**Background**
People at drawing boards, laboratory benches and shop counters work higher than an ordinary office chair reaches. They sit for hours, turn between tasks and need support for their feet. We want a drafting chair: a tall, rolling swivel chair with arms, a backrest and foot support. We expect to sell 20,000 a year.

**Goals**
- Suit work surfaces 850 to 950 mm high, for short and tall users.
- Let a seated user change the height with one hand, with no more than 45 N.
- Support the feet whichever way the seat faces, over at least 150 mm of height, set without tools.
- Recline at least 10 degrees. A 75 kg sitter sits level at rest and is brought back from a full lean. The resistance is adjustable by hand.
- Support the back to at least 500 mm above the seat, and let air through to it.
- Give at least 420 mm between the arms and 420 mm of seat depth.

**Constraints**
- On the floor, stay within an 800 mm circle with the castors in any position, and stay upright when a 75 kg sitter leans right back.
- Weigh no more than 12.2 kg.
- Carry a 150 kg sitter (1,500 N), also at the front edge or 100 mm to one side.
- Withstand the usual office-seating test loads (ANSI/BIFMA X5.1): 11.1 kN down on the base, 890 N on the foot support, 750 N down on one armrest and 667 N rearward on the back.
- Indoor use. Parts that wear out must be replaceable with ordinary office-seating spares.
- The maker is a contract-furniture firm with sewing, joinery, metal cutting, forming, machining, welding and finishing. Its regular suppliers cover castings, extrusions, plastics, rubber, foam, springs, textiles and hardware.

**Design reasoning**

**What the brief turns into**

Users sit with the seat's top 250 to 300 mm below the work surface. Surfaces of 850 to 950 mm therefore ask for seat heights of 550 to 700 mm.

The load cases that size the structure are:
- Base: 11.1 kN over five legs is 2,220 N each. With the castor stem 303 mm out and a 55 mm hub, the root carries 2,220 × 0.2755 = 612 N m.
- Seat support: 1,500 N at the front edge, 220 mm ahead of the column, gives 330 N m.
- Back: 667 N acts 516 mm above the seat board's underside.

**Height, turning and the floor**

1. **A gas lift sets the height.** A screw spindle of 5 mm pitch needs 30 turns for 150 mm, which a seated user won't do. A standard lift with a 50 mm column, a 28 mm cylinder and 190 mm of stroke puts the seat's top at about 538 to 728 mm. It also gives the swivel. Its 1:20 tapers lock under the sitter's weight, so a worn lift can be exchanged.

2. **Five legs, with stems at 303 mm.** With every castor trailing 21 mm away from the tipping side, the nearest edge is 303 × cos 36° − 21 = 224 mm from the column. Four legs of that length give only 193 mm. With castors outward, the base sweeps about 716 mm. The castors have 60 mm wheels, and each is allowed 1,100 N at a standstill.

3. **Each leg is a closed steel tube.** A pressed shell alone is open below. Even a square-cornered channel 30 mm wide, 39 mm deep and 2 mm thick sees about 445 MPa at 612 N m, above the 355 MPa yield of S355. A 2 mm belly strip welded inside the lower edges closes it.

**Feet that stay supported while the seat turns**

4. **A full ring on the column.** A bar fixed under the seat would rise with it, and a single bar on the column would be lost when the sitter turns. The ring is 19 × 1.5 mm tube, 459 mm across, on four pressed spokes. Midway between spokes, 890 N bends it with 38 to 77 N m (PL/8 to PL/4 over 346 mm), or 115 to 230 MPa. Its butt weld lies 10 degrees from a spoke, away from mid-span.

5. **A hand knob clamps it.** An M8 stud presses a curved shoe and a split plastic liner on the column, so no screw marks the chrome. The collar slides 167 mm between the hub cover and the column's top.

**A recline that balances the sitter**

6. **The pivot lies 22 mm behind the column.** I take a sitter's weight as 45 mm behind the column, so 75 kg tips the seat with 736 N × 23 mm = 17 N m. A pivot under the knees, 120 mm ahead, would need 121 N m and a far larger spring. The pin turns in catalogue flanged bushes, 12 × 14 × 12 mm, so worn ones are easily bought. Their flanges are only 1 mm thick, so the pivot tube stands 1.6 mm out of the housing at each side to meet them.

7. **One compression spring works 78 mm ahead of the pin.** Wire of 6.5 mm, 48.5 mm across with 4.5 active coils, gives about 55 N/mm. Preloads of 3.5 to 9.5 mm over the knob's four turns make 15 to 40 N m upright. Twelve degrees adds about 16 mm, for some 85 to 110 N m. The upright stop is the spring bridge; the rear stop is the housing's tail.

8. **The housing is a 3 mm S355 channel.** Its floor and a brace 12 mm above it hold the taper socket at two levels, so the 330 N m doesn't bend one flat sheet. The loaded inside corners of its cheeks are R16 to R25. The seat plate is 4 mm, with R7 at its ears.

9. **The release lever has a 38 mm inner arm.** With 150 N at the lift's pin and a hand 153 mm from the fulcrum, the pull is 150 × 38 / 153 = 37 N. The inner end moves 7 mm: 2.5 mm is free play, because the taper's seating depth varies by as much either way, and at least 2 mm is left to open the valve.

**Arms that also hold the back**

10. **There is no spine.** A central bar must carry 667 × 0.516 = 344 N m. At 60 mm wide and two thirds of yield it would be 12 mm thick and weigh about 3.5 kg. The arms are needed anyway, so each becomes a closed loop with two screws into the back frame and two into the seat. The back load's couple pushes sideways on the seat screws with about 667 × 0.469 / 2 / 0.154 = 1,000 N each.

11. **Steel anchors take that couple.** A 4 mm angle along each side of the board joins both seat bosses, so the plywood isn't pried between them.

12. **The back is a bent tube hoop with mesh.** A foam back would block the air. A 22 × 1.8 mm hoop carries two layers of mesh, a lumbar band where the tubes come furthest forward, and a padded head.

**How it is made at 20,000 a year**

- Legs and bellies: pressed or blanked, welded, polished and chromed. The tip stays open and the belly has a drain hole, so the baths run out.
- Hub and taper socket: turned from tube and welded, with the tapers finished afterwards because welding pulls them out of round. The pivot tube's bore is reamed to 14 H7 after welding for the same reason, since the bushes' 1 mm walls take its shape.
- Housing, seat plate, straps, bridge, bracket and spokes: progressive dies, with inside bend radii of one thickness, then welding and powder coat.
- Foot ring and hoop: bent tube.
- Knobs, paddle, liner, saddles and covers: injection moulded, with draft.
- Arms: two glass-filled nylon shells bonded in a tongue and groove, which gives a hollow loop from plain two-part tools.
- Board: flat 15 mm plywood, routed. Cushion and pads: moulded foam under sewn vinyl-coated cloth.
- Bought: gas lift, castors with 11 × 22 mm stems, pivot bushes, mesh, weld bushes, T-nuts, washers and fasteners. The lift's 350 N raises an empty seat, since the whole chair weighs only about 180 N.

**Order of assembly**

1. Weld the base, finish its taper, plate it, then fit the covers and castors.
2. Weld collar, spokes and nut; add saddles, ring, liner, shoe and knob.
3. Weld the housing, finish its taper and ream its pivot tube. Fit lever, bushes, seat plate and pivot pin, then bolt, spring, washer, knob and stop nut.
4. Fit T-nuts and anchors to the board, then cushion, cover and dust cloth. Screw on the mechanism.
5. Weld the hoop, bar and bosses. Add band and pads, and pull on the sewn sleeve.
6. Bond the arms, press in their sleeves, and screw them to seat and back.
7. Pass the lift through the foot ring, stand it in the base, and set the seat on top.

**Check against the brief**

- Work surfaces: met, seat 538 to 728 mm.
- Height control: 37 N by calculation; to be tested, as it rests on the lift's 150 N pin force.
- Foot support: met, all round and over 167 mm.
- Recline: met, 12 degrees. Resistance adjustable by hand: met, over the knob's four turns. At the hardest, 520 N with friction of 0.15 takes about 2 N m, or 35 N at each side of the 58 mm knob. Level rest and return of a 75 kg sitter: to be tested. At the middle setting the spring gives about 28 N m against 17 upright, and 98 against an estimated 61 fully back. Pushing right back takes the other 37 N m, or about 150 N pressed straight down on the foot ring, which is heavy; a softer spring with more preload must be worked out before release.
- Back height: met, about 610 mm above the seat. Air: met through the mesh, but missed at the head pad and lumbar band. Will the buyer take these closed, or must both let air through?
- Seat room: met, 462 mm between the arms and about 433 mm deep.
- Floor circle: met, 716 mm.
- Staying upright: to be tested. The sitter's weight moves to about 105 mm behind the column, inside the 224 mm edge. Forward, between two legs, 1,500 N at the seat's front edge tips with 330 N m against 1,680 × 0.224 = 376. A seat 30 mm longer would tip with 375 N m, which is too close.
- Mass: missed, at an estimated 18 kg. Closed legs, steel anchors and a thick board cost weight, and I keep them for strength. Will the buyer accept 18 kg? If not, 5.8 kg must come off the whole chair, since aluminium castings in the base and mechanism would replace only about 5 kg of steel.
- 150 kg sitter: to be tested, castors included. The seat plate is the tightest of the steel pieces, at no more than an estimated 347 MPa against 355. The same load 100 mm to one side gives 150 N m, which doesn't tip the chair (376 would); the pivot and plate must be tested under it too. With the load at the front edge and every castor trailing backward, the two rear ones lift, the middle pair stands 303 × cos 72° − 21 = 73 mm ahead of the column, and the one beneath the load carries about (330 − 1,680 × 0.073) / (0.282 − 0.073) = 990 N. Common 50 mm castors, rated for 55 kg (540 N), would be overloaded, so the 60 mm ones are ordered for 1,100 N at a standstill. They stand 10 mm taller, and the seat still goes below 550 mm.
- Base load: to be tested. I expect no collapse, but a slight set in the legs' crowns from about 9 kN. Sheet of about 2 × 11.1 / 9 = 2.5 mm would prevent it, and must be drawn and weighed first.
- Foot-ring load: to be tested, also for slip with both feet on the ring. The screw holes are only 8 mm from the spokes' ends. If one tears, the spokes must be longer; if the ring slips, the clamp knob must be larger.
- Armrest load: to be tested. The surface of the seat plate's ear corner may pass yield, so it needs a larger radius than R7, or the plate more than 4 mm.
- Back load: to be tested, above all the nylon arms round their seat screws, at 1,000 N each.
- Spares: met for lift, castors and pivot bushes; missed for the ring's liner, the tilt spring and the covers, which are this chair's own parts. A spare castor must also be allowed 1,100 N. May the maker stock the liner, spring and covers as spares?

Two more trade-offs remain. The tilt spring reaches about 680 MPa at full lean, with a small fatigue margin, so first samples must be cycled. The edge bindings must also be tried for fit over the back's bosses.

**What the release waits for**

The model that follows weighs the full 18 kg, and nothing in it yet takes the 5.8 kg off. Its release waits for the buyer's answers on mass, air and spares, and for the changes and tests above.

design.py (build123d, millimetres) builds the pieces and their assembly, and ends with product, the parts list, where each made piece names the folder of its shop programs. Part 1 of 2:

FILE: design.py
"""Mesh-back drafting chair. In the seat's own frame x is forward, y to the sitter's left, and z = 0 the board's underside."""
from functools import cache
from itertools import accumulate
from math import comb, copysign, cos, dist, radians, sin, tan

from build123d import *
from build123d.topology import SkipClean


SEAT_Z, SEAT_TURN = 527, 55
LIFT_DOWN, LIFT_UP, TILT, LEVER_SWING = 55, 135, 12, 10.5

# Gas lift: standard 50 mm column and 28 mm cylinder, both tapers 1:20 on the diameter
COLUMN_D, CYLINDER_D, TAPER = 50, 28, 1 / 20
COLUMN_FOOT, COLUMN_TOP, GUIDE_L, GUIDE_LIP, GUIDE_RIBS = 72, 380, 90, 4, 12
CYLINDER_L, CONE_L, RELEASE_D, RELEASE_H, RELEASE_TRAVEL = 335, 28, 8, 7, 5

# Base
LEGS, BASE_R, LEG_T, LEG_TIP_Z, LEG_FLARE = 5, 303, 2, 69, 0.15
HUB_D, HUB_H, HUB_Z = 55, 64, 126
GROOVE_Z, GROOVE_W, GROOVE_D, BARBS = 3, 3, 53.4, 3  # holds the lower cover
BELLY_T, BELLY_START, BELLY_L, BELLY_RISE, BELLY_BEND, BELLY_DROP, DRAIN_D, DRAIN_R = 2, (20, 104.5), 186, 3.5, 132, 34, 4, 70
LEG_ROWS = [(15, 143, 26, 39), (55, 143, 36, 39), (95, 142, 38, 36), (135, 140.5, 39, 31), (175, 138, 42, 25), (210, 135, 46, 20),
            (240, 130, 49, 17), (265, 123, 50, 16), (286, 113, 47, 16), (302, 101, 43, 16), (318, 83, 39, 16), (336, 60, 37, 16)]  # crown radius and height, width, depth
CAP_R, CAP_TOP_R, CAP_WALL, CAP_GRIP = 53, 37, 2.5, 7
STEM_D, STEM_L, STEM_Z = 11, 22, 68  # standard 11 x 22 grip-ring castor stem
SLEEVE_D, SLEEVE_L, SLEEVE_MITRE = 15, 28.5, 45
WHEEL_D, CASTOR_W, WHEEL_GAP, TRAIL = 60, 48, 18, 21

# Foot ring
RING_R, RING_D, RING_Z, RING_NUT_D, RING_WALL = 220, 19, 302, 7, 1.5
RING_JOINT = 10  # degrees from a spoke to the butt weld, where a foot bends the ring least
COLLAR_D, COLLAR_WALL, COLLAR_H, LINER_D, LINER_LIP, LINER_BARB = 60, 3, 46, 53.7, 3, 0.5
LINER_FLUTES, LINER_DRAFT, NOTCH_W, NOTCH_H = 4, 0.5, 8, 4  # the liner's key in the collar's notch keeps the shoe under the stud
SHOE_R, SHOE_T, SHOE_W, SHOE_ARC = 26, 0.8, 20, 42  # spreads the stud's thrust on the liner
SPOKES, SPOKE_W, SPOKE_T, SPOKE_ROOT, SPOKE_TIP, SADDLE_H, SADDLE_W = 4, 22, 2, 43, 10, 4, 16
CLAMP_D, CLAMP_H, STUD_L, STUD_SUNK = 40, 22, 35, 15
COLLAR_TOP = RING_Z - RING_D / 2 - SADDLE_H + 1.5

# Tilt mechanism, with tension control and no lock
SHEET, HOUSING_W, HOUSING_Z, STOP_X, TAIL_X, FLOOR_X, FIT_UP = 3, 58, -64, -75, -27, 24, 0.15
TAIL_BLEND, FLOOR_BLEND, NOSE_BLEND, EAR_BLEND = 16, 20, 25, 7  # the loaded inside corners of the housing's cheeks and the plate's flanges
SOCKET_D, SOCKET_H, SHOULDER_D, SHOULDER_H, BRACE_Z = 35, 25, 38, 5, -49
PIVOT_X, PIVOT_Z, PIVOT_D, PIVOT_TUBE_D, PIVOT_TUBE_L, PIVOT_PLAY = -22, -27, 12, 20, 61.2, 0.3  # behind the column, nearly under the sitter's weight
BUSH_D, BUSH_L, BUSH_RIM, BUSH_FLANGE = 14, 11, 20, 1  # catalogue flanged bush, 12 long with its flange
PLATE_T, PLATE_W, STRAP_L, STRAP_W, STRAP_H = 4, 72, 176, 34, 20
STRAP_X, STRAP_Y = (-125, 125), 75  # standard 150 x 250 hole pattern
PIN_L, PIN_HEAD_D, PIN_HEAD_H, PIN_GROOVE, CLIP_D, CLIP_GROOVE = PLATE_W + 6, 18, 3, PLATE_W + 0.6, 10, 1.25  # groove for a DIN 6799 10 clip
BOLT_X, BOLT_L, BOLT_THREAD, BOLT_PITCH, TENSION_TURNS, BRIDGE_T, BRIDGE_W, BRIDGE_H = 56, 70, 26, 1.5, 2, 2.5, 58, 13  # the knob turns so far each way
SPRING_D, SPRING_WIRE, SPRING_COILS, SPRING_L, SPRING_FREE = 48.5, 6.5, 4.5, 67, 73.5  # 15 to 40 N m upright, and 70 more fully back
THRUST_D, THRUST_RIM, THRUST_T = 30, 47, 1  # standard AS 3047 thrust washer
KNOB_D, KNOB_H, KNOB_FLOOR, KNOB_WELL, NUT_H = 58, 16, 3.5, 24.5, 8.4
ROD_D, ROD_INNER, ROD_LEVEL, ROD_BEND, ROD_DROP, ROD_OUTER = 8, 32, 48, 40, 12, 118
FULCRUM_Y, FULCRUM_D, BRACKET_T, BRACKET_W, BRACKET_L, BRACKET_EYE = 38, 3, 2, 13, 18, 11
PADDLE_GRIP, KEY_D, PADDLE_ROWS = 20, 3, [(0, 14, 13), (20, 17, 14), (40, 23, 15), (62, 30, 18)]  # length, width, height
FREE_PLAY = 2.5  # over the release pin, whose height varies with how deep the taper seats; the lever has as much stroke to spare
CYLINDER_Z = HOUSING_Z - SHOULDER_H + CONE_L
ROD_Z = CYLINDER_Z + RELEASE_H + FREE_PLAY + ROD_D / 2
KNOB_Z = -PLATE_T - BRIDGE_T - SPRING_L - THRUST_T - KNOB_FLOOR
NUT_SEAT = BOLT_THREAD - BOLT_L - KNOB_Z - TENSION_TURNS * BOLT_PITCH  # at full tension the nut is at the thread's end, so that the spring never goes solid

# Seat
CLOTH = 1
SEAT_PLAN = [(-242, 0), (-239, 70), (-229, 145), (-216, 197), (-204, 218), (-199, 223), (-194, 227), (-170, 238), (-110, 242), (0, 242),
             (80, 242), (150, 241), (191, 232), (213, 205), (222, 135), (225, 60), (226, 0)]
SEAT_WAIST = 28
CORNER_SEAM, DISH, WATERFALL = 5, 10, 12  # the plan's point that the upright seam runs through; rise at the sides; fall at the front
SEAT_PANELS = [[(16, 16, -1, 0, 90), (1, 1, 0, 0.3, 55), (-2, -2, 16, 0.2, 0), (-2, -2, 44, 0.6, 0), (0.5, 0.5, 56, 1, -40), (6, 6, 57, 1, -50)],
               [(6, 6, 57, 1, -50), (7, 8, 64, 1, -30), (16, 60, 67, 1, -90), (22, 130, 67, 1, -90), (25, 140, 64, 1, -90)],
               [(25, 140, 64, 1, -90), (32, 148, 69, 1, -90), (75, 176, 69, 1, -90), (150, 220, 66, 1, -90), (190, 240, 66, 0, -90)]]  # inset, front inset, height, share of the dish, slope
BOARD_T, BOARD_W, BOARD_X, BOARD_BOWS, BOARD_CORNER, HEM = 15, 436, (-218, 202), (30, -14), 40, 42
TEE_D, TEE_FLANGE, RECESS_D, RECESS_H, STAPLES = 7.5, 1, 26, 5.6, 24
ANCHOR_T, ANCHOR_Y, ANCHOR_TOE, ANCHOR_RIM, ANCHOR_TAB, ANCHOR_LUG = 4, 230, 130, 198, 40, 12  # an angle along each edge of the board
ANCHOR_SCREW_X, ANCHOR_SCREW_Y, WASHER_D, WASHER_T = (-135, 70), (150, 184), 22, 2  # standard ISO 7094 washers for M6
ANCHOR_X, ANCHOR_Z = (-158, -4), 47
BOSS_D, BOSS_L, SEAT_BOSS_L = 14, 32, 20  # M8 weld bushes

# Back
BACK_X, BACK_Z, BACK_Y, FRAME_D, FRAME_WALL = -244, 100, 229, 22, 1.8
BACK_FOOT, BACK_RISE, BACK_BEND, SWELL, LEAN = 61, 54, 100, 17, 17
BOW_H, BOW_HALF, BOW_STRAIGHT, CORNER_R, BAR_Z, BAR_SHORT, BAR_WALL = 381, 14, 35, 48, 12, 5, 1.2
BACK_BOSSES, BAND_Z, BAND_W = (43, 120), 139, 50  # along the side tube; above its foot
SEAM_DIP, SEAM_END, WELT, HEAD_R, HEAD_BULGE = 226, 257, 6, 17, {1: 0.02, -1: 0.25}  # above the lumbar bend; the padding's growth, front and rear
RIM_BAND = {1: 16, -1: 20}  # from the hoop's plane to the cap's front and rear seam
LAP, PAD_GAP = 10, 0.1  # seam allowance; between the head pads
HEAD_ROWS = [(0, 0, 0), (50, 0, 0.25), (95, 0, 0.6), (90, 8, 0.85), (90, 30, 1.05), (90, 60, 1.08)]  # angle round the rim, further inset, share of the bulge
BOW_R = CORNER_R + (BACK_Y - CORNER_R - BOW_STRAIGHT * cos(radians(BOW_HALF))) / sin(radians(BOW_HALF))
SHOULDER = BOW_H - BOW_R + (BOW_R - CORNER_R) * cos(radians(BOW_HALF)) - BOW_STRAIGHT * sin(radians(BOW_HALF))
SEAM_R = (BACK_Y**2 + (SEAM_END - SEAM_DIP) ** 2) / (2 * (SEAM_END - SEAM_DIP))
MESH_R, MESH_TOP, BINDING_TOP = FRAME_D / 2 + CLOTH, SEAM_END + LAP, SEAM_END + 3
HEM_Z = MESH_R + CLOTH + 0.2  # the cap's hems lie on the mesh, and squeeze the bindings' ends
MESH_W, WALES, COURSE, EYE_W, EYE_L = 430, 64, 9, 7, 10  # the knit, drawn at three times its size

# Arms
ARM_Y, ARM_WALL, ARM_SEAT, ARM_BORE, TONGUE_W, TONGUE_H = 257, 3.5, 7, 15, 1.1, 2.9
SPACER_D, SPACER_BORE, NIP = 11, 8.5, 0.3  # a screw squeezes the nylon by NIP before it bears on the spacer
ARM_ROWS = [(-221, 243, 16, 12), (-234, 218, 17, 12), (-244, 183, 17, 12), (-246, 143, 17, 12), (-237, 103, 17, 12), (-210, 68, 17, 12), (-168, 47, 17, 12),
            (-122, 39, 17, 12), (-65, 39, 17, 12), (-6, 49, 17, 12), (44, 70, 17, 12), (84, 100, 16, 12), (108, 133, 16, 12), (119, 166, 15, 15),
            (111, 199, 14, 21), (80, 229, 12, 26), (23, 253, 11, 26), (-61, 268, 11, 22), (-134, 271, 11, 18), (-188, 262, 13, 14)]  # x, z, half depth, half width
ARM_LINE, ARM_BEADS = [row[:2] for row in ARM_ROWS], (0, 12)
BEAD_ROWS = [(-3, -1), (-1.8, 1), (0, 1.8), (1.8, 1), (3, -1)]  # along the loop, above its skin

ON = (Align.CENTER, Align.CENTER, Align.MIN)


def turned(*points):
    """A solid of revolution about z, from (radius, height) corners."""
    with BuildPart() as body:
        with BuildSketch(Plane.XZ):
            Polygon(*points, align=None)
        revolve()
    return body.part


def tube(outer, inner, length):
    return turned((inner / 2, 0), (outer / 2, 0), (outer / 2, length), (inner / 2, length))


def oval(a, b, angle, full=2.6):
    """A point on an oval that is fuller than an ellipse."""
    return tuple(size * copysign(abs(round(v, 9)) ** (2 / full), v) for size, v in ((a, cos(radians(angle))), (b, sin(radians(angle)))))


def channel(width, t, side, corner=0):
    """A bent channel along x, its web on z = 0 and its flanges up, trimmed to a side outline. A point's third number is its own radius."""
    with BuildPart() as body:
        with BuildSketch(Plane.XZ) as outline:
            Polygon(*[point[:2] for point in side], align=None)
            for x, z, *own in side:
                if corner and z > 2 * t + corner:
                    fillet(outline.vertices().sort_by_distance((x, z))[0], own[0] if own else corner)
        extrude(amount=width, both=True)
        with BuildSketch(Plane.YZ), Locations((0, 100)):
            RectangleRounded(width, 200, 2 * t)
            RectangleRounded(width - 2 * t, 200 - 2 * t, t, mode=Mode.SUBTRACT)
        extrude(amount=300, both=True, mode=Mode.INTERSECT)
    return body.part


def eased(rows, count=12):
    """Rows along the Bezier curve that has the given ones as its corners."""
    n = len(rows) - 1
    shares = [[comb(n, i) * t**i * (1 - t) ** (n - i) for i in range(n + 1)] for t in (k / (count - 1) for k in range(count))]
    return [[sum(s * v for s, v in zip(share, column)) for column in zip(*rows)] for share in shares]


def closed_curve(points, guide):
    """A smooth closed curve through points."""
    points, steps = [Vector(p) for p in points], list(map(dist, guide, guide[1:] + guide[:1]))
    start = (points[1] - points[-1]) / (steps[0] + steps[-1])
    return Edge.make_spline(points + points[:1], [start, start], parameters=[0, *accumulate(steps)], scale=False)


def skinned(panels, guide, ring_base=False):
    """A solid under smooth panels, each lofted through closed rings of points; where two panels meet is a seam."""
    wires = [[Wire([closed_curve(ring, guide)]) for ring in panel] for panel in panels]
    ends = [Face(wires[0][0], [wires[-1][-1]])] if ring_base else [Face(wires[0][0]), Face(wires[-1][-1])]
    return Solid(Shell([Shell.make_loft(panel).face() for panel in wires] + ends))


# ---- Base

def leg_form(wall=0, skirt=0):
    crown = Edge.make_spline([Vector(r, 0, z) for r, z, _, _ in LEG_ROWS])
    sections = []
    for r, z, width, depth in LEG_ROWS:
        along, a = crown.tangent_at(Vector(r, 0, z)), width / 2 - wall
        with BuildSketch(Plane((r, 0, z), x_dir=(0, 1, 0), z_dir=along)) as section:
            with BuildLine(Pos(0, -depth)):
                arch = [oval(a, depth - wall, angle, 2.5) for angle in (0, 10, 27, 45, 67, 90, 113, 135, 153, 170, 180)]
                arch = [(a, -skirt), *arch, (-a, -skirt)] if skirt else arch
                shell = Spline([(u * (1 - LEG_FLARE * v / (width / 2)), v) for u, v in arch])
                Line(shell @ 1, shell @ 0)
            make_face()
        sections.append(section.sketch.face().outer_wire())
    return Solid.make_loft(sections)


def make_leg():
    with BuildPart() as leg:
        add(leg_form())
        split(bisect_by=Plane.XY.offset(LEG_TIP_Z))
        Cylinder(HUB_D / 2, 400, mode=Mode.SUBTRACT)
        add(leg_form(LEG_T, 3), mode=Mode.SUBTRACT)
    return leg.part


def belly_path():
    with BuildLine() as path:
        flat = PolarLine(BELLY_START, BELLY_L, BELLY_RISE)
        JernArc(flat @ 1, flat % 1, BELLY_BEND, -BELLY_DROP)
    return Plane.XZ * path.wire()


def make_belly():
    hollow, path = leg_form(LEG_T, 3), belly_path()
    tops = [path @ u + (path % u).cross(Vector(0, BELLY_T, 0)) for u in (k / 20 for k in range(21))]
    edge = [(p.X, max(hit.Y for hit, _ in hollow.find_intersection_points(Axis(p, (0, 1, 0)))) - 0.05) for p in tops]
    with BuildPart() as belly:  # closes the leg into a tube, from the hub to its tip
        with BuildSketch(Plane(path @ 0, x_dir=(0, 1, 0), z_dir=path % 0)), Locations((0, BELLY_T / 2)):
            Rectangle(HUB_D, BELLY_T)
        sweep(path=path)
        with BuildSketch():
            with BuildLine():
                side = Spline(edge)
                Polyline(side @ 1, (BASE_R, edge[-1][1]), (BASE_R, 0), (edge[0][0], 0), side @ 0)
            make_face()
            mirror(about=Plane.XZ)
        extrude(amount=HUB_Z, mode=Mode.INTERSECT)
        Hole(HUB_D / 2)
        with Locations((DRAIN_R, 0)):  # lets the plating baths run out
            Hole(DRAIN_D / 2)
    return belly.part


def taper_sleeve(outer, mouth, height):
    """A tube with a standard 1:20 taper, its wide mouth up. The taper is finished after welding."""
    end = (mouth - TAPER * height) / 2
    return turned((end, 0), (outer / 2, 0), (outer / 2, height - 0.5), (outer / 2 - 0.5, height), (mouth / 2, height))


def make_hub():
    with BuildPart() as hub:
        add(taper_sleeve(HUB_D, COLUMN_D, HUB_H))  # takes the 50 mm column
        with Locations((0, 0, GROOVE_Z)):
            add(tube(HUB_D + 2, GROOVE_D, GROOVE_W), mode=Mode.SUBTRACT)
    return hub.part


def make_castor_socket():
    with BuildPart() as socket:
        add(tube(SLEEVE_D, STEM_D, 2 * SLEEVE_L))
        split(bisect_by=Plane.XY.offset(SLEEVE_L).rotated((0, SLEEVE_MITRE, 0)), keep=Keep.BOTTOM)
    return socket.part


def cap_dome(wall):
    top = HUB_H / 2 + CAP_WALL - wall
    with BuildPart() as dome:
        with BuildSketch(Plane.XZ):
            with BuildLine():
                RadiusArc((CAP_R - wall, 0), (CAP_TOP_R - wall / 2, top), -48 + wall)
                Polyline((CAP_TOP_R - wall / 2, top), (0, top), (0, 0), (CAP_R - wall, 0))
            make_face()
        revolve()
    return dome.part


def cap_notches(upper):
    _, crown, width, depth = LEG_ROWS[1]
    a, high = width / 2 + 0.8, (crown - HUB_Z if upper else HUB_Z - crown + depth) + 0.8
    with BuildPart() as notch:
        with BuildSketch(Plane.YZ.offset(HUB_D / 2 + 4)) as gap:
            Polygon((-a - 0.3, -1), (a + 0.3, -1), (a - 0.2, high), (-a + 0.2, high), align=None)
            fillet(gap.vertices().group_by(Axis.Y)[-1], 15 if upper else 1.5)
        extrude(amount=CAP_R - HUB_D / 2)
    return [place * notch.part for place in PolarLocations(0, LEGS)]


def at_barbs(*profile):
    """Short stretches of a ring, one at each barb."""
    with BuildPart() as stretch:
        add(turned(*profile))
        with PolarLocations(HUB_D / 2, BARBS):
            Box(20, 10, 200, mode=Mode.INTERSECT)
    return stretch.part


def barb_windows():
    """Through these the mould forms the barbs' catching faces."""
    top, grip = HUB_H / 2, HUB_D / 2 + 0.2
    return at_barbs((grip - 3.5, top - GROOVE_Z - 0.2), (grip + 0.2, top - GROOVE_Z - 0.2), (grip + 0.3, top + 4), (grip - 3.6, top + 4))


def make_hub_cover(upper):
    top, grip, catch = HUB_H / 2, HUB_D / 2 + 0.2, HUB_H / 2 - GROOVE_Z - 0.2
    with BuildPart() as cover:
        add(cap_dome(0))
        add(cap_dome(CAP_WALL), mode=Mode.SUBTRACT)
        add(turned((grip + 0.1, top - CAP_GRIP), (grip + 1.6, top - CAP_GRIP), (grip + 1.8, top + 1), (grip, top + 1)))  # collar on the hub
        add(turned((CAP_TOP_R - 4, top + 2), (CAP_TOP_R - 1, top + 2), (CAP_TOP_R - 2, top + 3.2), (CAP_TOP_R - 3, top + 3.2)))
        Hole(COLUMN_D / 2 + 0.5)
        add(cap_notches(upper), mode=Mode.SUBTRACT)
        if not upper:
            add(at_barbs((grip + 1, catch), (GROOVE_D / 2 + 0.2, catch), (GROOVE_D / 2 + 0.2, catch - 0.5), (grip + 0.2, catch - 2.8), (grip + 1, catch - 2.8)))
            add(barb_windows(), mode=Mode.SUBTRACT)
    return cover.part


def make_castor_stem():
    r, ring = STEM_D / 2 - 0.05, STEM_D / 2 + 0.04
    return turned((0, -26), (4, -26), (4, -2), (7, -2), (7, 0), (r, 0), (r, STEM_L - 7), (ring, STEM_L - 7), (ring, STEM_L - 5), (r, STEM_L - 5),
                  (r, STEM_L - 2), (r - 2, STEM_L), (0, STEM_L))


def make_castor_hood():
    r, axle = WHEEL_D / 2, (TRAIL, 0, WHEEL_D / 2 - STEM_Z)
    with BuildPart() as hood:
        with Locations(Location(axle, (90, 0, 0))):
            Cylinder(r + 3.5, CASTOR_W - 8)
        with Locations((0, 0, -2)):
            Cylinder(9, 28, align=(Align.CENTER, Align.CENTER, Align.MAX))
        with Locations(Location(axle, (90, 0, 0))):
            with Locations((0, 0, CASTOR_W / 2), (0, 0, -CASTOR_W / 2)):
                Cylinder(r + 1, CASTOR_W - WHEEL_GAP + 0.6, mode=Mode.SUBTRACT)
            Hole(4.1)
        with Locations((0, 0, -2)):
            Hole(4.05, 24)
        split(bisect_by=Plane.XY.offset(axle[2] - 11))
    return hood.part


def make_castor_wheels():
    r, a, b = WHEEL_D / 2, WHEEL_GAP / 2, CASTOR_W / 2
    half = [(4, a), (r - 1, a), (r, a + 1), (r, b - 4), (r - 2, b - 2), (r / 2, b - 0.5), (0, b)]
    return turned(*[(x, -z) for x, z in half[::-1]], *half)


# ---- Gas lift, bought as a unit

def make_column():
    r, seat = COLUMN_D / 2, HUB_Z + HUB_H / 2
    foot, stop = r - TAPER / 2 * (seat - COLUMN_FOOT), SEAT_Z + CYLINDER_Z - CYLINDER_L - LIFT_DOWN
    piston = stop + LIFT_DOWN + LIFT_UP + 20
    return turned((0, COLUMN_FOOT), (foot, COLUMN_FOOT), (r, seat), (r, COLUMN_TOP), (r - 1.5, COLUMN_TOP), (r - 1.5, seat), (foot - 1.4, COLUMN_FOOT + 3),
                  (13, COLUMN_FOOT + 3), (13, stop), (5, stop), (5, piston), (11.9, piston), (11.9, piston + 12), (0, piston + 12))


def make_guide_bush():
    r, bore = COLUMN_D / 2, CYLINDER_D / 2 + 0.05
    with BuildPart() as bush:
        add(turned((bore, -GUIDE_L), (r - 1.5, -GUIDE_L), (r - 1.5, 0), (r + 1, 0), (r + 1, GUIDE_LIP - 1), (r, GUIDE_LIP), (r - 3, GUIDE_LIP), (r - 3, 1),
                   (bore + 3, 1), (bore + 3, GUIDE_LIP), (bore, GUIDE_LIP)))
        with PolarLocations((r + bore) / 2, GUIDE_RIBS):
            Box(r - bore - 4, 2, GUIDE_LIP, align=ON)
    return bush.part

def make_cylinder():
    r, top, pin = CYLINDER_D / 2, (CYLINDER_D - TAPER * CONE_L) / 2, RELEASE_D / 2 + 0.05
    return turned((5.05, -CYLINDER_L), (r, -CYLINDER_L), (r, -CONE_L), (top + TAPER, -2), (top - 2, 0), (pin, 0), (pin, -15), (pin + 2, -15),
                  (pin + 2, -18 - RELEASE_TRAVEL), (0, -18 - RELEASE_TRAVEL), (0, -40), (12, -40), (12, 20 - CYLINDER_L), (5.05, 20 - CYLINDER_L))


def make_release_pin():
    r = RELEASE_D / 2
    return turned((0, -18), (r + 2, -18), (r + 2, -15), (r, -15), (r, RELEASE_H - 2), (1, RELEASE_H), (0, RELEASE_H))

# ---- Foot ring

def make_ring():
    with BuildPart() as ring:  # its ends meet on +x, and are butt welded and polished before plating
        with BuildSketch(Plane.XZ), Locations(Location((RING_R, 0), -90)):
            Circle(RING_D / 2)
            Circle(RING_D / 2 - RING_WALL, mode=Mode.SUBTRACT)
        revolve()
        with Locations((0, 0, -RING_D / 2)), PolarLocations(RING_R, SPOKES, RING_JOINT):
            Cylinder(RING_NUT_D / 2, 6, mode=Mode.SUBTRACT)
    return ring.part


def make_collar():
    with BuildPart() as collar:
        add(tube(COLLAR_D, COLLAR_D - 2 * COLLAR_WALL, COLLAR_H))
        with Locations(Location((0, 0, COLLAR_H / 2), (0, 90, 0))):
            Cylinder(BOSS_D / 2, COLLAR_D, align=ON, mode=Mode.SUBTRACT)
        with Locations((-COLLAR_D / 2, 0, COLLAR_H - NOTCH_H)):
            Box(4 * COLLAR_WALL, NOTCH_W, NOTCH_H, align=ON, mode=Mode.SUBTRACT)
    return collar.part


def make_spoke():
    root, tip = ((COLLAR_D / 2) ** 2 - (SPOKE_W / 2 - SPOKE_T) ** 2) ** 0.5 + 0.01, RING_R + 8
    with BuildPart() as spoke:
        add(channel(SPOKE_W, SPOKE_T, [(root, 0), (tip, 0), (tip, SPOKE_TIP), (RING_R - 10, SPOKE_TIP), (root + 8, SPOKE_ROOT), (root, SPOKE_ROOT)], 2))
        Hole(COLLAR_D / 2)
        with Locations((RING_R, 0)):
            Hole(2.75)
    return spoke.part


def make_saddle():
    with BuildPart() as saddle:
        with BuildSketch():
            RectangleRounded(SADDLE_W, SADDLE_W, 2)
        extrude(amount=SADDLE_H + 2, taper=2)
        with Locations((-RING_R, 0, SADDLE_H + RING_D / 2)):
            Torus(RING_R, RING_D / 2, mode=Mode.SUBTRACT)
        Hole(RING_NUT_D / 2 + 0.8)
    return saddle.part


def liner_slit():
    with BuildPart() as slit:
        with BuildSketch(Plane.XZ):
            Polygon((-2.5, -COLLAR_H - LINER_LIP), (2.5, -COLLAR_H - LINER_LIP), (2, LINER_LIP), (-2, LINER_LIP), align=None)
        extrude(amount=-COLLAR_D / 2 - 3)
    return slit.part


def shoe_recess():
    with BuildPart() as recess:
        with Locations((LINER_D / 2, 0, -COLLAR_H / 2)):
            Box(10, SHOE_W, SHOE_W + 0.4)
        Cylinder(SHOE_R, 200, mode=Mode.SUBTRACT)
    return recess.part


def liner_key():
    with BuildPart() as key:
        with Locations((-LINER_D / 2 - 1, 0, 0.3 - NOTCH_H)):
            Box(4, NOTCH_W - 0.3, NOTCH_H, align=ON)
    return key.part


def liner_flutes(way):
    """Every other sector of the bore widens upward (1) or downward (-1), so that the liner bears on the column at both its ends."""
    core, bore, end = COLUMN_D / 2 - 5, COLUMN_D / 2, COLLAR_H / 2 + LINER_LIP
    with BuildPart() as flute:
        with BuildSketch(Plane.XZ), Locations((0, -COLLAR_H / 2)):
            Polygon((core, -end), (bore + LINER_DRAFT * (way < 0), -end), (bore + LINER_DRAFT * (way > 0), end), (core, end), align=None)
        revolve(revolution_arc=180 / LINER_FLUTES)
    return [place * flute.part for place in PolarLocations(0, LINER_FLUTES, way * 90 / LINER_FLUTES)]


def make_liner():
    bore, r, barb = COLUMN_D / 2 - 1, LINER_D / 2, COLLAR_D / 2 - COLLAR_WALL + LINER_BARB
    under, foot = -COLLAR_H - 0.4, -COLLAR_H - LINER_LIP
    with BuildPart() as liner:
        add(turned((bore, foot), (r - 0.25, foot), (barb, under - 0.5), (barb, under), (r, under), (r, 0), (r + 4, 0), (r + 4, LINER_LIP), (bore, LINER_LIP)))
        add(liner_key())
        for cutter in (liner_flutes(1), liner_flutes(-1), [liner_slit(), shoe_recess()]):
            add(cutter, mode=Mode.SUBTRACT)
    return liner.part


def make_shoe():
    with BuildPart() as shoe:
        with BuildSketch(Plane.YZ):
            Rectangle(SHOE_W, SHOE_T, align=(Align.CENTER, Align.MIN))
        revolve(axis=Axis((0, 0, SHOE_R + SHOE_T), (0, -1, 0)), revolution_arc=SHOE_ARC)
    return shoe.part


def fluted_cup(d, height, floor, flutes):
    with BuildPart() as cup:
        add(turned((0, 0), (d / 2 - 0.5, 0), (d / 2, height), (d / 2 - 3.8, height), (d / 2 - 4.2, floor), (0, floor)))
        fillet(cup.edges().sort_by(Axis.Z)[0], 2)
        with PolarLocations(d / 2 + 4, flutes, 180 / flutes):
            Cone(6.2, 5.7, height, align=ON, mode=Mode.SUBTRACT)
    return cup.part


def make_clamp_knob():
    with BuildPart() as knob:
        add(fluted_cup(CLAMP_D, CLAMP_H, 3, 6))
        add(turned((0, 2), (10.3, 2), (10, 11), (7.3, 14), (7, CLAMP_H), (0, CLAMP_H)))
        add(stud_place() * make_stud(), mode=Mode.SUBTRACT)
    return knob.part


def stud_place():
    return Location((0, 0, CLAMP_H - STUD_SUNK + 1.5), (180, 0, 0))


# ---- Tilt mechanism

def make_housing():
    top, pivot, rod, nose = -PLATE_T - HOUSING_Z, PIVOT_Z - HOUSING_Z, ROD_Z - HOUSING_Z, BOLT_X + BRIDGE_W / 2 + 4
    tail = pivot + (top - pivot) / cos(radians(TILT)) - (PIVOT_X - STOP_X) * tan(radians(TILT))  # where the plate lands, fully tilted
    side = [(TAIL_X, 0), (FLOOR_X, 0), (FLOOR_X, 14, FLOOR_BLEND), (BOLT_X - 12, top - 25, NOSE_BLEND), (nose, top - 20), (nose, top - 0.5), (PIVOT_X, top - 0.5),
            (STOP_X, tail), (STOP_X, tail - 14), (TAIL_X, 17, TAIL_BLEND)]
    swing = (FULCRUM_Y + HOUSING_W / 2) * tan(radians(LEVER_SWING)) + ROD_D / 2 * (1 / cos(radians(LEVER_SWING)) - 1)
    with BuildPart() as housing:
        add(channel(HOUSING_W, SHEET, side, 3))
        Hole(SOCKET_D / 2 + FIT_UP)
        with BuildSketch(Plane.XZ):
            with Locations((PIVOT_X, pivot)):
                Circle(PIVOT_TUBE_D / 2 + 0.05)
            with Locations((0, rod - swing / 2)):  # the far slot stops the lever both ways
                SlotCenterToCenter(swing - 0.8, ROD_D + 0.8, rotation=90)
        extrude(amount=HOUSING_W, both=True, mode=Mode.SUBTRACT)
    return housing.part


def make_socket():
    with BuildPart() as socket:  # the housing stands on its shoulder
        add(taper_sleeve(SHOULDER_D, CYLINDER_D, SOCKET_H))  # takes the 28 mm cylinder
        add(tube(SHOULDER_D + 2, SOCKET_D, SOCKET_H - SHOULDER_H), mode=Mode.SUBTRACT)
    return socket.part


def make_pivot_tube():
    return tube(PIVOT_TUBE_D, BUSH_D, PIVOT_TUBE_L)


def make_brace():
    with BuildPart() as brace:
        with BuildSketch():
            with Locations(((TAIL_X + FLOOR_X) / 2, 0)):
                RectangleRounded(FLOOR_X - TAIL_X, HOUSING_W - 2 * (SHEET + FIT_UP), 2)
            Circle(SOCKET_D / 2 + FIT_UP, mode=Mode.SUBTRACT)
        extrude(amount=SHEET)
    return brace.part


def make_bridge():
    half = HOUSING_W / 2 - SHEET - FIT_UP
    with BuildPart() as bridge:
        add(channel(BRIDGE_W, BRIDGE_T, [(-half, 0), (half, 0), (half, BRIDGE_H), (-half, BRIDGE_H)], 2))
        with BuildSketch():
            RectangleRounded(13, 22, 2)
            with Locations((half - 9, 0)):  # the die's pilot
                Circle(2.5)
        extrude(amount=BRIDGE_T, mode=Mode.SUBTRACT)
    return bridge.part


def make_bracket():
    top = BRACKET_EYE + 5
    with BuildPart() as bracket:
        add(channel(BRACKET_W, BRACKET_T, [(0, 0), (BRACKET_L, 0), (BRACKET_L, top), (0, top)], 3))
        with Locations(Location((FULCRUM_Y - HOUSING_W / 2, 0, BRACKET_EYE), (90, 0, 0))):
            Hole(FULCRUM_D / 2)
    return bracket.part


def make_seat_plate():
    rear, front, eye = STRAP_X[0] + STRAP_W / 2, STRAP_X[1] - STRAP_W / 2, 13 - PIVOT_Z
    side = [(rear, 0), (front, 0), (front, STRAP_H), (PIVOT_X + 11.5, STRAP_H + 1, EAR_BLEND), (PIVOT_X + 11, eye), (PIVOT_X - 12, eye), (STOP_X, STRAP_H + 4), (rear, STRAP_H)]
    with BuildPart() as plate:
        add(channel(PLATE_W, PLATE_T, side, 2))
        with Locations(Location((PIVOT_X, 0, -PIVOT_Z), (90, 0, 0))):
            Hole((PIVOT_D + PIVOT_PLAY) / 2)
        with BuildSketch(), Locations((BOLT_X, 0)):
            RectangleRounded(11, 11, 0.8)  # for the square neck of a DIN 603 M10
        extrude(amount=PLATE_T, mode=Mode.SUBTRACT)
    return plate.part


def make_strap():
    end = STRAP_L / 2
    with BuildPart() as strap:
        add(channel(STRAP_W, SHEET, [(-end, 0), (end, 0), (end, STRAP_H), (-end, STRAP_H)], 4))
        with Locations((-STRAP_Y, 0), (STRAP_Y, 0)):
            Hole(3.5)
    return strap.part


def make_pivot_pin():
    r, head, neck, past = PIVOT_D / 2, PIN_HEAD_D / 2, CLIP_D / 2, PIN_GROOVE + CLIP_GROOVE
    return turned((0, -PIN_HEAD_H), (head - 0.5, -PIN_HEAD_H), (head, 0.5 - PIN_HEAD_H), (head, 0), (r, 0), (r, PIN_GROOVE), (neck, PIN_GROOVE), (neck, past), (r, past),
                  (r, PIN_L - 1), (r - 1, PIN_L), (0, PIN_L))


def make_bush():
    r, bore = BUSH_D / 2 + 0.05, PIVOT_D / 2 + 0.05  # the seat plate shuts it in
    return turned((bore, -BUSH_L), (r - 0.4, -BUSH_L), (r, 2 - BUSH_L), (r, 0), (BUSH_RIM / 2, 0), (BUSH_RIM / 2, BUSH_FLANGE), (bore, BUSH_FLANGE))


def make_tension_knob():
    well, under = KNOB_WELL / 2, NUT_SEAT - NUT_H
    with BuildPart() as knob:
        add(fluted_cup(KNOB_D, KNOB_H, KNOB_FLOOR, 10))
        add(turned((0, 2), (well + 2.6, 2), (well + 2.2, under + 2.5), (well - 0.5, NUT_SEAT + 4), (0, NUT_SEAT + 4)))
        Cone(well + 0.2, well, under, align=ON, mode=Mode.SUBTRACT)  # room for the stop nut and its socket spanner
        with Locations((0, 0, under)):
            add(make_tension_nut(), mode=Mode.SUBTRACT)
        Hole(5.3)
    return knob.part


def lever_path():
    with BuildLine() as path:
        level = Line((-ROD_INNER, 0), (ROD_LEVEL, 0))
        bend = JernArc(level @ 1, level % 1, ROD_BEND, -ROD_DROP)
        Line(bend @ 1, bend @ 1 + (bend % 1) * ROD_OUTER)
    return Plane.XZ * path.wire()


def make_lever():
    with BuildPart() as lever:
        with BuildSketch(Plane.YZ.offset(-ROD_INNER)):
            Circle(ROD_D / 2)
        sweep(path=lever_path())
        with Locations(Location((FULCRUM_Y, 0, 0), (90, 0, 0))):
            Hole(FULCRUM_D / 2 + 0.15)
        with Locations(paddle_place() * Location((PADDLE_GRIP / 2, 0, 0), (90, 0, 0))):  # the paddle's plastic keys through here
            Hole(KEY_D / 2)
    return lever.part


def paddle_place():
    return Location(lever_path() @ 1, (0, ROD_DROP, 0)) * Pos(-PADDLE_GRIP, 0, 0)


def paddle_pocket():
    (_, w0, _), (end, w1, _) = PADDLE_ROWS[1], PADDLE_ROWS[-1]
    with BuildPart() as pocket:
        with BuildSketch(Plane.XY.offset(-12)):
            Polygon((PADDLE_GRIP + 3, 3 - w0 / 2), (end - 3, 3.5 - w1 / 2), (end - 3, w1 / 2 - 3.5), (PADDLE_GRIP + 3, w0 / 2 - 3), align=None)
        extrude(amount=16.5, taper=1)
    return pocket.part


def make_paddle():
    with BuildPart() as paddle:
        for x, width, height in PADDLE_ROWS:
            with BuildSketch(Plane.YZ.offset(x)) as section:
                a, b = width / 2, height / 2
                Polygon((a, 0), (a - 0.5, b), (0.5 - a, b), (-a, 0), (0.5 - a, -b), (a - 0.5, -b), align=None)
                fillet([v for v in section.vertices() if v.Y], 2)
        loft()
        with BuildSketch(Plane.XZ):
            end = PADDLE_ROWS[-1][0]
            Polygon((0, 0), (0.3, -12), (end - 0.3, -12), (end, 0), (end - 0.3, 12), (0.3, 12), align=None)
        extrude(amount=20, both=True, mode=Mode.INTERSECT)
        add(paddle_pocket(), mode=Mode.SUBTRACT)
        with Locations(Rot(0, 90, 0)):
            Cylinder(ROD_D / 2, PADDLE_GRIP, align=ON, mode=Mode.SUBTRACT)
        with Locations(Location((PADDLE_GRIP / 2, 0, 0), (90, 0, 0))):
            Cylinder(KEY_D / 2, ROD_D + 2)
    return paddle.part


# ---- Seat

PLATE_HOLES = [(x, y) for x in STRAP_X for y in (-STRAP_Y, STRAP_Y)]
ANCHOR_HOLES = [(x, side * y) for x in ANCHOR_SCREW_X for y in ANCHOR_SCREW_Y for side in (-1, 1)]
SEAT_BOSSES = [(x, ANCHOR_Z) for x in ANCHOR_X]
BOSS_Y = ARM_Y - ARM_SEAT - BOSS_L


def seat_ring(inset, front, z=0, dish=0, slope=0, wall=0):
    """The seat's plan drawn in by inset, dished across and falling at the front."""
    inset, front, z = inset + wall * cos(radians(slope)), front + wall * cos(radians(slope)), z + wall * sin(radians(slope))
    rear, nose, half, ring = SEAT_PLAN[0][0], SEAT_PLAN[-1][0], max(y for _, y in SEAT_PLAN), []
    for k, (x, y) in enumerate(SEAT_PLAN):
        pinch = 1.5 * (k == CORNER_SEAM) * max(0, 1 - (inset / 16) ** 2)
        x = rear + inset + (x - rear) * (1 - (inset + front) / (nose - rear)) + pinch
        y = y * (1 - inset / half) - pinch
        ring.append((x, y, z + dish * DISH * (y / half) ** 2 - max(z, 0) / 60 * WATERFALL * (max(x - 60, 0) / (nose - 60)) ** 2))
    return ring + [(x, -y, z) for x, y, z in ring[-2:0:-1]]


def seat_outline(inset):
    return Face(Wire([closed_curve(seat_ring(inset, inset), seat_ring(0, 0))]))


@cache
def seat_form(wall):
    return skinned([[seat_ring(*row, wall) for row in eased(panel)] for panel in SEAT_PANELS], seat_ring(0, 0))


def pegs(places, radius, start, end):
    """Cylinders across the chair, on both sides."""
    return [Solid.make_cylinder(radius, end - start, Plane((x, side * start, z), z_dir=(0, side, 0))) for x, z in places for side in (1, -1)]


def cover_form(wall):
    """The cover's outside, or at wall = CLOTH the pad that it is stretched over."""
    with BuildPart() as form:
        add(seat_form(wall))
        add(pegs(SEAT_BOSSES, BOSS_D / 2 + CLOTH - wall, BOSS_Y, ARM_Y - 13 + 5 * wall))
        if wall:
            extrude(Pos(0, 0, 2) * seat_outline(HEM), 30, dir=(0, 0, -1))
    return form.part


def make_seat_cover():
    with BuildPart() as cover:  # the sewn top, border and side band are stretched over the pad as one
        add(cover_form(0))
        add(cover_form(CLOTH), mode=Mode.SUBTRACT)
    return cover.part


def board_outline(grow=0):
    half = BOARD_W / 2
    with BuildSketch() as plan:
        with BuildLine():
            for end, bow in zip(BOARD_X, BOARD_BOWS):
                ThreePointArc((end + bow, -half), (end, 0), (end + bow, half))
            for y in (-half, half):
                Line([(end + bow, y) for end, bow in zip(BOARD_X, BOARD_BOWS)])
        make_face()
        fillet(plan.vertices(), BOARD_CORNER)
    return Face(plan.wire().offset_2d(grow)) if grow else plan.face()


def make_board():
    with BuildPart() as board:
        extrude(board_outline(), BOARD_T, dir=(0, 0, 1))
        with Locations(PLATE_HOLES + ANCHOR_HOLES):
            Hole(TEE_D / 2)
        with Locations((BOLT_X, 0)):  # shuts in the tension bolt's head
            Cylinder(RECESS_D / 2, RECESS_H, align=ON, mode=Mode.SUBTRACT)
    return board.part


def anchor_plan():
    """The left anchor's foot: a rim along the board's edge, and a tab for each pair of screws."""
    rear, (first, second), half = ANCHOR_X[0] - ANCHOR_LUG, ANCHOR_SCREW_X, ANCHOR_TAB / 2
    with BuildSketch() as plan:
        Polygon((rear, ANCHOR_Y), (rear, ANCHOR_RIM), (first - half, ANCHOR_TOE), (first + half, ANCHOR_TOE), (first + 2 * half, ANCHOR_RIM),
                (second - 2 * half, ANCHOR_RIM), (second - half, ANCHOR_TOE), (second + half, ANCHOR_TOE), (second + half, ANCHOR_Y), align=None)
        fillet([v for v in plan.vertices() if v.Y < ANCHOR_Y], 10)
    return plan.face()


def anchor_side():
    """The anchor's upright, above the board: full height at the bosses, and low under the thigh."""
    rear, front, top = ANCHOR_X[0] - ANCHOR_LUG, ANCHOR_SCREW_X[1] + ANCHOR_TAB / 2, ANCHOR_Z + ANCHOR_LUG - BOARD_T
    return [(rear, 0), (front, 0), (front, top / 2), (ANCHOR_X[1] + ANCHOR_LUG, top), (rear, top)]


def make_anchor(side, tapped=True):
    with BuildPart() as anchor:
        add(channel(2 * ANCHOR_Y, ANCHOR_T, anchor_side(), 10))
        extrude(anchor_plan(), ANCHOR_Z, dir=(0, 0, 1), mode=Mode.INTERSECT)
        with Locations([Location((x, 0, z - BOARD_T), (90, 0, 0)) for x, z in SEAT_BOSSES]):  # a pin through each locates its boss for welding
            Hole(4.5)
        if tapped:
            with Locations([(x, y) for x, y in ANCHOR_HOLES if y > 0]):
                Hole(3)  # M6
        if side < 0:
            mirror(about=Plane.XZ, mode=Mode.REPLACE)
    return anchor.part


def cushion_pockets():
    """Room for the board, the anchors, their screws and bosses, all open downward."""
    with BuildPart() as anchor:
        extrude(Pos(0, 0, -1) * anchor_plan(), BOARD_T + ANCHOR_T + 1, dir=(0, 0, 1))
        with BuildSketch(Plane.XZ.offset(-ANCHOR_Y)):
            Polygon(*[(x, z + BOARD_T if z else -1) for x, z in anchor_side()], align=None)
        extrude(amount=ANCHOR_T + 1)
        with Locations([(x, ANCHOR_Y - 1, -1) for x in ANCHOR_X]):
            Box(2 * ANCHOR_LUG, SEAT_BOSS_L, ANCHOR_Z + ANCHOR_LUG + 1, align=(Align.CENTER, Align.MIN, Align.MIN))
        with Locations([(x, y, BOARD_T) for x, y in ANCHOR_HOLES if y > 0]):
            Cone(5, 4, ANCHOR_T + 5, align=ON)
    with BuildPart() as pockets:
        loft([Pos(0, 0, -1) * board_outline(0.6), Pos(0, 0, BOARD_T) * board_outline()])
        add([anchor.part, anchor.part.mirror(Plane.XZ)])
    return pockets.part


def make_cushion():
    with BuildPart() as cushion:
        add(seat_form(CLOTH))
        add(cushion_pockets(), mode=Mode.SUBTRACT)
    return cushion.part


def make_dust_cloth():
    with BuildPart() as cloth:
        with BuildSketch():
            add(board_outline())
            with Locations([(x, 0) for x in STRAP_X]):
                RectangleRounded(STRAP_W + 4, STRAP_L + 4, 3, mode=Mode.SUBTRACT)
            with Locations((sum(STRAP_X) / 2, 0)):
                Rectangle(STRAP_X[1] - STRAP_X[0], PLATE_W + 4, mode=Mode.SUBTRACT)
            with Locations(ANCHOR_HOLES):  # the anchors' screws can be tightened from below
                Circle(WASHER_D / 2 + 1, mode=Mode.SUBTRACT)
        extrude(amount=CLOTH)
    return cloth.part


# ---- Back, about the middle between the side tubes' feet

def side_path(start=0, length=SHOULDER, ahead=0):
    """A side tube's centre line, or a line ahead of it: up, forward to the lumbar bend, then leaning back for length."""
    with BuildLine() as path:
        foot = Line((ahead, start), (ahead, BACK_FOOT))
        swell = JernArc(foot @ 1, foot % 1, BACK_BEND - ahead, -SWELL)
        rise = Line(swell @ 1, swell @ 1 + (swell % 1) * BACK_RISE)
        lumbar = JernArc(rise @ 1, rise % 1, BACK_BEND + ahead, SWELL + LEAN)
        Line(lumbar @ 1, lumbar @ 1 + (lumbar % 1) * length)
    return Plane.XZ * path.wire()


HEAD = Plane(side_path() @ 1 - (side_path() % 1) * SHOULDER, x_dir=(0, 1, 0), z_dir=(cos(radians(LEAN)), 0, sin(radians(LEAN))))  # the upper back's plane
FRAME_BOSSES = [(p.X, p.Z) for p in (side_path().position_at(s, PositionMode.LENGTH) for s in BACK_BOSSES)]
ARM_HOLES = [(BACK_X + x, BACK_Z + z) for x, z in FRAME_BOSSES] + SEAT_BOSSES

def bow_path():
    with BuildLine() as path:
        bend = JernArc((BACK_Y, SHOULDER), (0, 1), CORNER_R, 90 - BOW_HALF)
        for radius, angle in ((BOW_R, 2 * BOW_HALF), (CORNER_R, 90 - BOW_HALF)):
            straight = Line(bend @ 1, bend @ 1 + (bend % 1) * BOW_STRAIGHT)
            bend = JernArc(straight @ 1, straight % 1, radius, angle)
    return path.wire()


def hoop_rod(d):
    path = Wire([*(Pos(0, BACK_Y) * side_path()).edges(), *(HEAD * bow_path()).edges(), *(Pos(0, -BACK_Y) * side_path()).edges()])
    with BuildPart() as rod:
        with BuildSketch(), Locations((0, BACK_Y)):
            Circle(d / 2)
        sweep(path=path)
    return rod.part


def make_hoop():
    with BuildPart() as hoop:
        add(hoop_rod(FRAME_D))
        add(hoop_rod(FRAME_D - 2 * FRAME_WALL), mode=Mode.SUBTRACT)
        add(pegs(FRAME_BOSSES, BOSS_D / 2, 0, ARM_Y), mode=Mode.SUBTRACT)
    return hoop.part

def make_bar():
    with BuildPart() as bar:
        with BuildSketch(Plane.YZ):
            Circle(FRAME_D / 2)
            Circle(FRAME_D / 2 - BAR_WALL, mode=Mode.SUBTRACT)
        extrude(amount=BACK_Y - BAR_SHORT, both=True)
        with Locations((-BACK_Y, 0), (BACK_Y, 0)):
            Hole(FRAME_D / 2)
    return bar.part


def wrap(radius, start=0):
    """What a cloth encloses when it is drawn round both side tubes."""
    with BuildPart() as room:
        with BuildSketch(Plane.XY.offset(start)):
            SlotCenterToCenter(2 * BACK_Y, 2 * radius, rotation=90)
        sweep(path=side_path(start))
    return room.part


def make_band():
    with BuildPart() as band:
        add(wrap(FRAME_D / 2 + CLOTH))
        add(wrap(FRAME_D / 2), mode=Mode.SUBTRACT)
        with Locations((0, 0, BAND_Z)):
            Box(200, 600, BAND_W, align=ON, mode=Mode.INTERSECT)
    return band.part


def above_seam(inset=0):
    return Solid.make_cylinder(SEAM_R - inset, 200, Plane((0, SEAM_DIP + SEAM_R, -100)))


def make_mesh():
    """One length from the roll, folded under the bar into a front and a rear layer."""
    r, z, across, width = MESH_R + CLOTH / 2, BAR_Z + CLOTH, Vector(0, 1, 0), MESH_W / WALES
    fold = Edge.make_three_point_arc((r, 0, z), (0, 0, z - r), (-r, 0, z))
    layers = side_path(z, MESH_TOP, r), side_path(z, MESH_TOP, -r)
    path, eyes = Wire([*layers[0].edges(), fold, *layers[1].edges()]), []
    for layer in layers:
        for k in range(1, int((layer.length - LAP) / COURSE)):
            at, along = layer @ (k * COURSE / layer.length), layer % (k * COURSE / layer.length)
            if not BAND_Z < at.Z < BAND_Z + BAND_W:
                eyes.append(Plane(at + across * width / 2 * (-1) ** k, x_dir=across, z_dir=across.cross(along)))
    with BuildPart() as eye:
        with BuildSketch():
            Polygon((EYE_W / 2, 0), (0, EYE_L / 2), (-EYE_W / 2, 0), (0, -EYE_L / 2))
        extrude(amount=2 * CLOTH, both=True)
    with BuildPart() as wale:  # it zigzags between its two neighbours
        with BuildSketch(Plane(path @ 0, x_dir=across, z_dir=path % 0)):
            Rectangle(width, CLOTH)
        sweep(path=path)
        with Locations(eyes):
            add(eye.part, mode=Mode.SUBTRACT)
    knit = Pos(0, width / 2) * wale.part
    with SkipClean():  # a pair of wales, doubled until the cloth has its width
        knit = knit.fuse(knit.mirror(Plane.XZ), glue=True)
        while 2 * width < MESH_W:
            knit, width = (Pos(0, width) * knit).fuse(Pos(0, -width) * knit, glue=True), 2 * width
    return knit


def binding_form(wall):
    with BuildPart() as form:
        add(wrap(MESH_R + 2 * CLOTH - wall, wall - 4))
        fillet(form.edges().group_by(Axis.Z)[0], 7 - wall)
        add(pegs(FRAME_BOSSES, BOSS_D / 2 + CLOTH - wall, BACK_Y, ARM_Y - 13 + 5 * wall))
    return HEAD.to_local_coords(form.part)


def make_binding(side):
    with BuildPart() as binding:
        add(binding_form(0))
        add(binding_form(CLOTH), mode=Mode.SUBTRACT)
        split(bisect_by=Plane((side * (MESH_W / 2 - LAP), 0, 0), z_dir=(side, 0, 0)))
        split(bisect_by=Plane.XZ.offset(-BINDING_TOP))
    return binding.part


@cache
def head_form(wall):
    """A pillow round the top of the hoop, which grows thicker upward."""
    bow = bow_path()
    rim = [(Vector(x, SEAM_DIP - 30), Vector(0, -1)) for x in (0, 100, 180)] + [(Vector(BACK_Y - 5, SEAM_DIP - 22), Vector(0.7, -0.7))]
    rim += [(Vector(BACK_Y, s), Vector(1, 0)) for s in (SEAM_DIP, SEAM_END, SHOULDER - 26)]
    rim += [(bow @ u, (bow % u).cross(Vector(0, 0, 1))) for u in (0, 0.035, 0.07, 0.11, 0.17, 0.27, 0.38, 0.5)]

    def ring(side, angle, inset, share):
        half = []
        for point, normal in rim:
            x, s, _ = point + normal * (HEAD_R - wall) * cos(radians(angle))
            x, s = x * (1 - inset / BACK_Y), s - (s - SEAM_DIP + 10) * inset / (BOW_H - SEAM_DIP)
            half.append((x, s, side * ((HEAD_R - wall) * sin(radians(angle)) + share * HEAD_BULGE[side] * (s - SEAM_DIP))))
        return half + [(-x, s, z) for x, s, z in half[-2:0:-1]]

    return skinned([[ring(-1, *row) for row in eased(HEAD_ROWS[::-1])], [ring(1, *row) for row in eased(HEAD_ROWS)]], ring(1, 0, 0, 0))


def panel_form(side, wall):
    """The outside of the cap's front (1) or rear (-1) panel, or at wall = CLOTH what it is stretched over."""
    face = Plane((0, SEAM_DIP, side * HEAD_R), x_dir=(1, 0, 0), z_dir=(0, -side * HEAD_BULGE[side], 1)) * Pos(0, -SEAM_DIP)
    with BuildPart() as form:
        add(head_form(wall - CLOTH))  # the top-stitched hem stands one cloth proud
        add(face * above_seam(WELT - wall), mode=Mode.SUBTRACT)
        Box(2 * (BACK_Y - wall), 4 * BOW_H, BOW_H, mode=Mode.INTERSECT)
        add(head_form(wall))
        add(above_seam(wall), mode=Mode.INTERSECT)
        if wall:  # the hem's allowance turns in, and lies on the mesh
            add(Box(MESH_W - 2 * LAP, 4 * BOW_H, 2 * (HEM_Z + wall), mode=Mode.PRIVATE) - above_seam(LAP), mode=Mode.SUBTRACT)
    return form.part


def make_head_panel(side):
    with BuildPart() as panel:
        add(panel_form(side, 0))
        add(panel_form(side, CLOTH), mode=Mode.SUBTRACT)
        split(bisect_by=Plane((0, 0, side * HEM_Z), z_dir=(0, 0, side)))
    return panel.part


def make_head_cap():
    with BuildPart() as cap:  # a strip round the rim, which laps both panels
        add(head_form(-CLOTH))
        add(head_form(0), mode=Mode.SUBTRACT)
        with Locations((0, BINDING_TOP, -RIM_BAND[-1])):
            Box(4 * BACK_Y, BOW_H, sum(RIM_BAND.values()), align=(Align.CENTER, Align.MIN, Align.MIN), mode=Mode.INTERSECT)
    return cap.part


def make_head_pad(side):
    with BuildPart() as pad:
        add(head_form(CLOTH))
        split(bisect_by=Plane((0, MESH_TOP + 1, 0), z_dir=(0, cos(radians(2)), -side * sin(radians(2)))))
        split(bisect_by=Plane((0, 0, side * PAD_GAP), z_dir=(0, 0, side)))
        add(HEAD.to_local_coords(hoop_rod(FRAME_D)), mode=Mode.SUBTRACT)
    return pad.part


# ---- Arms: the loop lies in x and y, each shell's seam on z = 0

def arm_section(row, wall, ahead=0):
    x, z, a, b = row
    along = closed_curve(ARM_LINE, ARM_LINE).tangent_at(Vector(x, z))
    points = (oval(a - wall, b - wall, angle) for angle in (0, 8, 24, 45, 68, 90, 112, 135, 156, 172, 180))
    return [Vector(x, z, v or -0.5 * (wall == ARM_WALL)) + along * ahead + along.cross(Vector(0, 0, 1)) * u for u, v in points]


@cache
def arm_form(wall):
    return skinned([list(zip(*(arm_section(row, wall) for row in ARM_ROWS)))], ARM_LINE, ring_base=True)


def arm_bead(row):
    arches = [arm_section(row, -rise, ahead) for ahead, rise in BEAD_ROWS]
    return Solid.make_loft([Wire([Edge.make_spline(arch), Edge.make_line(arch[-1], arch[0])]) for arch in arches])


def arm_tongue(play):  # is bonded into the other shell's groove
    def rim(wall):
        outer, inner = (Wire([closed_curve([arm_section(row, wall)[k] for row in ARM_ROWS], ARM_LINE)]) for k in (0, -1))
        return Face(outer, [inner])

    ribs = rim((ARM_WALL - TONGUE_W) / 2 - play).cut(rim((ARM_WALL + TONGUE_W) / 2 + play))
    return [Solid.extrude(rib, (0, 0, -TONGUE_H - play)) for rib in ribs.faces()]


@cache
def make_arm_shell(side):
    with BuildPart() as shell:
        add(arm_form(0))
        add([arm_bead(ARM_ROWS[k]) for k in ARM_BEADS])
        add(arm_form(ARM_WALL) - [Pos(p) * turned((0, -1), (8.6, -1), (8.8, 3.5), (10.3, 4), (10.6, 20), (0, 20)) for p in ARM_HOLES], mode=Mode.SUBTRACT)
        with Locations(ARM_HOLES):
            add(turned((0, -1), (SPACER_D / 2, -1), (SPACER_D / 2, ARM_SEAT), (ARM_BORE / 2 - 0.2, ARM_SEAT), (ARM_BORE / 2, 20), (0, 20)), mode=Mode.SUBTRACT)
        if side > 0:
            add(arm_tongue(0))
        else:
            mirror(about=Plane.XY, mode=Mode.REPLACE)
            add(arm_tongue(0.1), mode=Mode.SUBTRACT)
    return shell.part


# ---- Standard parts

def screw(d, length, head, height, key):
    with BuildPart() as body:
        add(turned((0, -length), (d / 2 - 0.6, -length), (d / 2, 0.6 - length), (d / 2, 0), (head / 2, 0), (head / 2, 0.2 * height), (0.42 * head, 0.6 * height), (0.26 * head, height), (0, height)))
        if key:
            add(Pos(0, 0, 0.4 * height) * hexagon(key, height), mode=Mode.SUBTRACT)
    return body.part


def hexagon(across, height):
    with BuildPart() as prism:
        with BuildSketch():
            RegularPolygon(across / 2, 6, major_radius=False)
        extrude(amount=height)
    return prism.part


def make_stud():
    return hexagon(13, 5.3) + turned((0, -STUD_L), (3.4, -STUD_L), (4, 0.6 - STUD_L), (4, 0), (0, 0))


def make_tension_nut():
    with BuildPart() as nut:  # ISO 4032 M10
        add(hexagon(16, NUT_H))
        Hole(5)
    return nut.part
